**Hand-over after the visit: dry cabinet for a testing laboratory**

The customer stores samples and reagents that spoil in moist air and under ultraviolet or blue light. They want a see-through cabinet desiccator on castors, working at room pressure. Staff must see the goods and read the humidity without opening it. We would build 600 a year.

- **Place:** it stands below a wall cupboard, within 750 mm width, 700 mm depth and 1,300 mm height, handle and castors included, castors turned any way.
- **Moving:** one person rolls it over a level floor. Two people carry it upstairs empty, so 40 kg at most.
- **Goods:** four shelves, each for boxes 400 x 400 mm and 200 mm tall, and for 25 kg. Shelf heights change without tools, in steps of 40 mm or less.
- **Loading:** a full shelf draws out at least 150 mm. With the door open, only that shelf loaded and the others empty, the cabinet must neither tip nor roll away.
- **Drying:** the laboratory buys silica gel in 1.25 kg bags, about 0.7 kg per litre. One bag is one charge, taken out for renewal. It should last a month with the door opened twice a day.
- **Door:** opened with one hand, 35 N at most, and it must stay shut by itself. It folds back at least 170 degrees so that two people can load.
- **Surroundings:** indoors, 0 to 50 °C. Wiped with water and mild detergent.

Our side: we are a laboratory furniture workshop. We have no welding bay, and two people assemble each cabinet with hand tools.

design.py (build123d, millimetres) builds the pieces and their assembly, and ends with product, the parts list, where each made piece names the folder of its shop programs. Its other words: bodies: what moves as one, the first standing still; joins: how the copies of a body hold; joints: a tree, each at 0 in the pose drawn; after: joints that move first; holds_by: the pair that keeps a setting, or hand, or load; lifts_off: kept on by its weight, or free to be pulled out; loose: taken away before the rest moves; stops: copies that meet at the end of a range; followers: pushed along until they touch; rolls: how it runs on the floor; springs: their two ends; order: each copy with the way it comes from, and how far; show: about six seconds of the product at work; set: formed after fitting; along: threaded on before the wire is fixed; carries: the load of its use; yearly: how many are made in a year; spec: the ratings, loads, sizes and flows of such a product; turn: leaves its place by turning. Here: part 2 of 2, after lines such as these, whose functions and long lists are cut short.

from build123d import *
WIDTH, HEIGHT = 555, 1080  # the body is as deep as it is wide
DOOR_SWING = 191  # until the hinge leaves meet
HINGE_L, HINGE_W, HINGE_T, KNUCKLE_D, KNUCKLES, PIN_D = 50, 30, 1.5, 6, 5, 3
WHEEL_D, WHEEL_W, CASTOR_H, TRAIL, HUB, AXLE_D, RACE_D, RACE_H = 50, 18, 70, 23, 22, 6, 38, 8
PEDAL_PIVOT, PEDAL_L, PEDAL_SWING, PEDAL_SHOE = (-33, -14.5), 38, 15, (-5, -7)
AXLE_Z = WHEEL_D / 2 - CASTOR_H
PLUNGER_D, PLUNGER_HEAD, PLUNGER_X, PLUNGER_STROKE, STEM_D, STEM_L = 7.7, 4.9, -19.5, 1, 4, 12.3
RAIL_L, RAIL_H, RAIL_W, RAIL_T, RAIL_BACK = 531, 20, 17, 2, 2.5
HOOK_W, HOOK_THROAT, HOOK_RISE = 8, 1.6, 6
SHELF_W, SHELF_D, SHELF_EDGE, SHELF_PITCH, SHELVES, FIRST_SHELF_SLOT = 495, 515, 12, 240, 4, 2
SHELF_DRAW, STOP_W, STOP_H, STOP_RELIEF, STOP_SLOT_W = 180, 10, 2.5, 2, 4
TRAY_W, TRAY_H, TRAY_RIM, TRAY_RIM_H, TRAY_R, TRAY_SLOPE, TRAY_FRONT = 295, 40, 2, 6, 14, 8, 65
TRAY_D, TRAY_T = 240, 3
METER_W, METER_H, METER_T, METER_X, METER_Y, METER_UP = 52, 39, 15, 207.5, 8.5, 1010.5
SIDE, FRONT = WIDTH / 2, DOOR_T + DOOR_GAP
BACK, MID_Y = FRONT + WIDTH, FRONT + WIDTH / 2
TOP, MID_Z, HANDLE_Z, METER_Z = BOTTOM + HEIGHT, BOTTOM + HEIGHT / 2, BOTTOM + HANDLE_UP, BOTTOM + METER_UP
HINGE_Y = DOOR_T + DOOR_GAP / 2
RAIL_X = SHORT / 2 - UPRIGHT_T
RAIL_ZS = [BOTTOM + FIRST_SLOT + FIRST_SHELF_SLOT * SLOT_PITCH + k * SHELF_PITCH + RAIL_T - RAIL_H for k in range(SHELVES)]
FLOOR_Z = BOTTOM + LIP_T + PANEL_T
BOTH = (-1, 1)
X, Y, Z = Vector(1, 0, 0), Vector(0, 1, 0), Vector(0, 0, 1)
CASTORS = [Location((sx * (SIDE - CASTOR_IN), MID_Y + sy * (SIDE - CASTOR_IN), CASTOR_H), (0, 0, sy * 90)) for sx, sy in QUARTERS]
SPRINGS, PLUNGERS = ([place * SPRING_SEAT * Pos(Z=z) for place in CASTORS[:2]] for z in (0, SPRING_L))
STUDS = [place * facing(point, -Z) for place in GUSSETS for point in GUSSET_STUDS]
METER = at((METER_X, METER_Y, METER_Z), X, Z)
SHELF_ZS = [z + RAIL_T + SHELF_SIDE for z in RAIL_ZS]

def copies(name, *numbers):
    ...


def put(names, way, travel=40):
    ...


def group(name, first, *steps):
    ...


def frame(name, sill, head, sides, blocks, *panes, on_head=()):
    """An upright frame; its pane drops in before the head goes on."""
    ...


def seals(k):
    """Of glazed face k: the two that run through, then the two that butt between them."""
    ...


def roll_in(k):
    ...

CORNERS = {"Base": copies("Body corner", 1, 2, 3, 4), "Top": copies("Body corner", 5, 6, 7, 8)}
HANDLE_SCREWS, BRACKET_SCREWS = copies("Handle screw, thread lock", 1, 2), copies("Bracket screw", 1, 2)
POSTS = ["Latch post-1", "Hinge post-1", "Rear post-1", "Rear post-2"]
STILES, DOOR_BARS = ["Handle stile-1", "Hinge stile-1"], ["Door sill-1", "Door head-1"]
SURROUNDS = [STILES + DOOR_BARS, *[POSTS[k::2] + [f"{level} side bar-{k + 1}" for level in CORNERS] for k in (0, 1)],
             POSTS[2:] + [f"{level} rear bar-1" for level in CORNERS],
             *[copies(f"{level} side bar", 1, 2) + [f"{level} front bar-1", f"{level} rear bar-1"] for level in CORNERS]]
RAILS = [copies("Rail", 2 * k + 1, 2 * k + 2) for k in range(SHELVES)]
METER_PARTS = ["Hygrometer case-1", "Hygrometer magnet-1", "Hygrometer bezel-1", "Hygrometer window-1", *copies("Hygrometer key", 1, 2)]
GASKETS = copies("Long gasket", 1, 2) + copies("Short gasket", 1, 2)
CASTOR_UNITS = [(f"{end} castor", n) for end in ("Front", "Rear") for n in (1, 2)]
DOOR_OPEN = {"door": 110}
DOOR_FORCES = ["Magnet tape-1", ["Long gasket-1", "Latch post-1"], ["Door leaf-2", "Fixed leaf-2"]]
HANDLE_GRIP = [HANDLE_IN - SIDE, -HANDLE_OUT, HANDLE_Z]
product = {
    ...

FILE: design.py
    "bodies": {
        "cabinet": POSTS,
        "door": [*STILES, *DOOR_BARS, *copies("Door corner", 1, 2, 3, 4), "Pane-1", *seals(0), *GASKETS, "Magnet tape-1", "Warning sign-1",
                 "Handle-1", *HANDLE_SCREWS, *copies("Sealing washer", 1, 2), "Bracket-1", *BRACKET_SCREWS,
                 *copies("Door leaf", 1, 2, 3), *copies("Hinge screw", *range(1, 7))],
        **{f"shelf {n}": [f"Shelf-{n}"] for n in range(1, SHELVES + 1)},
        "tray": ["Tray-1"],
        "hygrometer": METER_PARTS,
        **{f"{part} {k + 1}": [f"{name} {part}-{n}"] for k, (name, n) in enumerate(CASTOR_UNITS) for part in ("fork", "wheel")},
        **{f"{part} {n}": [f"Front castor {part}-{n}"] for n in (1, 2) for part in ("pedal", "plunger")},
    },
    "joins": [
        *[[block, member, "glue"] for level, blocks in CORNERS.items() for k, block in enumerate(blocks)
          for member in (POSTS[k], f"{level} side bar-{k % 2 + 1}", f"{level} {('front', 'rear')[k // 2]} bar-1")],
        *[[f"Door corner-{k + 1}", member, "glue"] for k in range(4) for member in (STILES[k % 2], DOOR_BARS[k // 2])],
        *[[gasket, member, "glue"] for gasket, member in zip(GASKETS, STILES + DOOR_BARS)],
        ["Magnet tape-1", "Handle stile-1", "glue"], ["Keeper strip-1", "Latch post-1", "glue"], ["Warning sign-1", "Pane-1", "glue"],
        # The mitres of the lips and of the gasket, and the butts of the seals, are bonded airtight
        *[[a, b, "glue"] for loop in [*SURROUNDS, GASKETS, *map(seals, range(len(SURROUNDS)))] for a in loop[:2] for b in loop[2:]],
        *[[f"Stud-{k + 1}", f"Gusset-{k // 4 + 1}", "press"] for k in range(len(STUDS))],  # clinched by a ribbed, flush head
        *[[pair[k % 2], f"Upright-{k + 1}", "rests"] for pair in RAILS for k in range(4)],  # hooked into the slots
    ],
    "joints": [
        {"name": "door", "type": "hinge", "on": "cabinet", "moves": "door", "at": [SIDE + KNUCKLE_D / 2, HINGE_Y, MID_Z], "axis": Z,
         "range": [0, DOOR_SWING], "holds_by": ["Magnet tape-1", "Keeper strip-1"]},
        *[{"name": f"shelf {k + 1}", "type": "slide", "on": "cabinet", "moves": f"shelf {k + 1}", "at": [0, MID_Y, z], "axis": -Y,
           "range": [0, SHELF_DRAW], "lifts_off": True, "after": DOOR_OPEN} for k, z in enumerate(SHELF_ZS)],  # it only rests on its rails, and is lifted over the stops
        {"name": "tray", "type": "slide", "on": "cabinet", "moves": "tray", "at": [0, TRAY_FRONT + TRAY_D / 2, FLOOR_Z], "axis": Z,
         "range": [0, 30], "loose": True, "after": DOOR_OPEN},  # unguided: lifted over the front bar, then carried out
        {"name": "hygrometer", "type": "slide", "on": "door", "moves": "hygrometer", "at": METER.position, "axis": -X,
         "range": [0, 40], "loose": True, "holds_by": ["Hygrometer magnet-1", "Bracket-1"], "after": DOOR_OPEN},
        *[{"name": f"swivel {k + 1}", "type": "hinge", "on": "cabinet", "moves": f"fork {k + 1}", "at": place.position, "axis": Z}
          for k, place in enumerate(CASTORS)],
        *[{"name": f"wheel {k + 1}", "type": "hinge", "on": f"fork {k + 1}", "moves": f"wheel {k + 1}",
           "at": (place * Pos(-TRAIL, 0, AXLE_Z)).position, "axis": X} for k, place in enumerate(CASTORS)],
        *[{"name": f"brake {k + 1}", "type": "hinge", "on": f"fork {k + 1}", "moves": f"pedal {k + 1}",
           "at": (place * Pos(PEDAL_PIVOT[0], 0, PEDAL_PIVOT[1])).position, "axis": -X, "range": [0, PEDAL_SWING],
           "holds_by": [f"Front castor pedal-{k + 1}", f"Front castor plunger-{k + 1}"], "after": {f"swivel {k + 1}": -90 * BOTH[k]}} for k, place in enumerate(CASTORS[:2])],
        *[{"name": f"plunger {n}", "type": "slide", "on": f"fork {n}", "moves": f"plunger {n}", "at": place.position, "axis": -Y,
           "range": [0, PLUNGER_STROKE]} for n, place in enumerate(PLUNGERS, 1)],
    ],
    "followers": [{"joint": f"plunger {n}", "between": [f"Front castor plunger-{n}", f"Front castor pedal-{n}"], "toward": -1} for n in (1, 2)],
    "springs": [{"copy": f"Front castor spring-{n}", "from": [f"fork {n}", seat.position], "to": [f"plunger {n}", head.position]}
                for n, (seat, head) in enumerate(zip(SPRINGS, PLUNGERS), 1)],
    "stops": [{"joint": "door", "at": 0, "between": ["Short gasket-2", "Top front bar-1"]},  # and the tape lands on its keeper
              {"joint": "door", "at": DOOR_SWING, "between": ["Door leaf-2", "Fixed leaf-2"]},
              *[{"joint": f"shelf {n}", "at": end, "between": [f"Shelf-{n}", pair[0]]} for n, pair in enumerate(RAILS, 1) for end in (0, SHELF_DRAW)],
              *[{"joint": f"brake {n}", "at": end, "between": [f"Front castor pedal-{n}", f"Front castor fork-{n}"]} for n in (1, 2) for end in (0, PEDAL_SWING)]],
    "rolls": {"along": Y, "wheels": [[f"wheel {k + 1}", f"{name} wheel-{n}"] for k, (name, n) in enumerate(CASTOR_UNITS)]},
    "order": [
        *frame("front frame", "Base front bar-1", "Top front bar-1", POSTS[:2], copies("Body corner", 1, 2, 5, 6)),
        *frame("rear frame", "Base rear bar-1", "Top rear bar-1", POSTS[2:], copies("Body corner", 3, 4, 7, 8), "Pane-4"),
        *frame("door frame", *DOOR_BARS, STILES, copies("Door corner", 1, 2, 3, 4), "Pane-1",
               on_head=[put("Bracket-1", Y), {"put": BRACKET_SCREWS, "path": [[0, 0, -15], [-60, 0, 0], [0, 40, 0]]}]),
        group("door", "@door frame", *roll_in(0), put("Handle-1", -Y), put(copies("Sealing washer", 1, 2), Y), put(HANDLE_SCREWS, Y),
              put(GASKETS[:2], Y), put(GASKETS[2:], Y), put("Magnet tape-1", Y), put("Warning sign-1", Y), put(METER_PARTS, -X, 60)),
        {"put": ["@front frame"]}, put(copies("Base side bar", 1, 2) + copies("Top side bar", 1, 2), Y),
        # The uprights are riveted while no panel is in the riveter's way
        put(copies("Upright", 1, 3), X), put(copies("Upright rivet", 1, 2, 5, 6), X),
        put(copies("Upright", 2, 4), -X), put(copies("Upright rivet", 3, 4, 7, 8), -X),
        put(["Pane-2", "Pane-3", "Top pane-1", "Floor-1"], Y, WIDTH), put("@rear frame", Y),
        *[step for k in range(1, len(SURROUNDS)) for step in roll_in(k)],
        # The gussets come with their studs in
        *[put([f"Gusset-{k + 1}", *copies("Stud", *range(4 * k + 1, 4 * k + 5))], -Z) for k in range(4)], put(copies("Gusset rivet", *range(1, 17)), -Z),
        *[put([f"{name} {part}-{n}" for part in ("plate", "fork", "wheel", "pedal", "plunger", "spring")[:6 if name == "Front castor" else 3]], -Z) for name, n in CASTOR_UNITS],
        put(copies("Castor nut", *range(1, 17)), -Z, CASTOR_H), put("Keeper strip-1", -Y),
        {"put": ["Tray-1"], "path": [[0, 0, 30], [0, -TRAY_FRONT - TRAY_D, 0]]},
        *[{**put(copy, X * -s, 30), "turn": {"at": [s * (RAIL_X + 1.4), MID_Y, z + RAIL_H + HOOK_THROAT], "axis": Y * s, "angle": 90}}
          for pair, z in zip(RAILS, RAIL_ZS) for copy, s in zip(pair, BOTH)],
        {"put": copies("Shelf", 1, 2, 3, 4), "path": [[0, -SHELF_DRAW, 0], [0, 0, STOP_H + 0.25], [0, SHELF_DRAW - WIDTH, 0]]},
        put("@door", -Y),
        *[put([f"Fixed leaf-{n}", f"Door leaf-{n}"], X) for n in (1, 2, 3)],
        put(copies("Hinge screw", *range(1, 13)), X),
    ],
    "show": [{"move": {"door": 110}, "seconds": 1.5}, {"move": {"shelf 3": SHELF_DRAW}, "seconds": 1.2},
             {"move": {"shelf 3": 0}, "seconds": 1.2}, {"move": {"door": 0}, "seconds": 1.5}, {"move": {"roll": 150}, "seconds": 1}],
    "carries": [*[{"on": [f"Shelf-{n}"], "newtons": 300} for n in range(1, SHELVES + 1)], {"on": ["Tray-1"], "newtons": 15}],
    "spec": {
        "size": [560, None, 1150], "grams": 35000,
        "wetted": ["Tray-1", *copies("Shelf", 1, 2, 3, 4)], "meets": ["water"],
        "range_c": [-20, 70], "celsius": [-20, 70],  # of the enclosure; the hygrometer works from -10 to 60
        "acts": [
            {"act": "castor brake", "joint": "brake 1", "from": 0, "to": PEDAL_SWING, "grip": "Front castor pedal-1",
             "at": (CASTORS[0] * Pos(PEDAL_PIVOT[0] - PEDAL_L + 4, 0, PEDAL_PIVOT[1] - 3)).position, "hold": "Latch post-1",
             "by": ["Front castor spring-1", ["Front castor pedal-1", "Front castor plunger-1"], ["Front castor pedal-1", "Front castor wheel-1"]],
             "curve": [[0, 45], [2, 56], [4, 30], [7.5, 6], [12, -16], [PEDAL_SWING, 20]], "source": "worked"},
            {"act": "door open", "joint": "door", "from": 0, "to": 110, "grip": "Handle-1", "at": HANDLE_GRIP, "hold": "Latch post-1",
             "by": DOOR_FORCES, "curve": [[0, 28], [0.05, 12], [0.1, 3.5], [0.2, -1.7], [1, 0.1], [110, 0.3]], "source": "worked"},
            {"act": "lift", "joint": "tray", "from": 0, "to": 30, "grip": "Tray-1", "at": [0, TRAY_FRONT + TRAY_RIM, FLOOR_Z + TRAY_H - TRAY_RIM_H / 2],
             "hold": "Latch post-1", "by": [], "curve": [[0, 4.5], [30, 4.5]], "source": "worked"},
            *[{"act": f"drawer {way}", "joint": "shelf 3", "from": start, "to": end, "grip": "Shelf-3", "hold": "Latch post-1",
               "at": [0, MID_Y - SHELF_D / 2, SHELF_ZS[2] - SHELF_EDGE / 2], "by": [["Shelf-3", copy] for copy in RAILS[2]],
               "curve": [[start, 5], [(start + end) / 2, 4], [end, 4]], "source": "worked"} for way, start, end in (("out", 0, SHELF_DRAW), ("in", SHELF_DRAW, 0))],
            {"act": "hygrometer off its bracket", "joint": "hygrometer", "from": 0, "to": 40, "grip": "Hygrometer case-1", "hold": "Handle stile-1",
             "at": [METER_X - METER_W / 3, METER_Y + METER_T / 2, METER_Z + METER_H / 2], "by": ["Hygrometer magnet-1"],
             "curve": [[0, 0.8], [12, 1.2], [20, 0.4], [40, 0.3]], "source": "worked"},
            {"act": "door close", "joint": "door", "from": 110, "to": 0, "grip": "Handle-1", "at": HANDLE_GRIP, "hold": "Latch post-1",
             "by": DOOR_FORCES, "curve": [[110, 0.3], [1, 0.5], [0.2, 2.3], [0.1, -3], [0.05, -12], [0, -28]], "source": "worked"},
        ],
    },
}
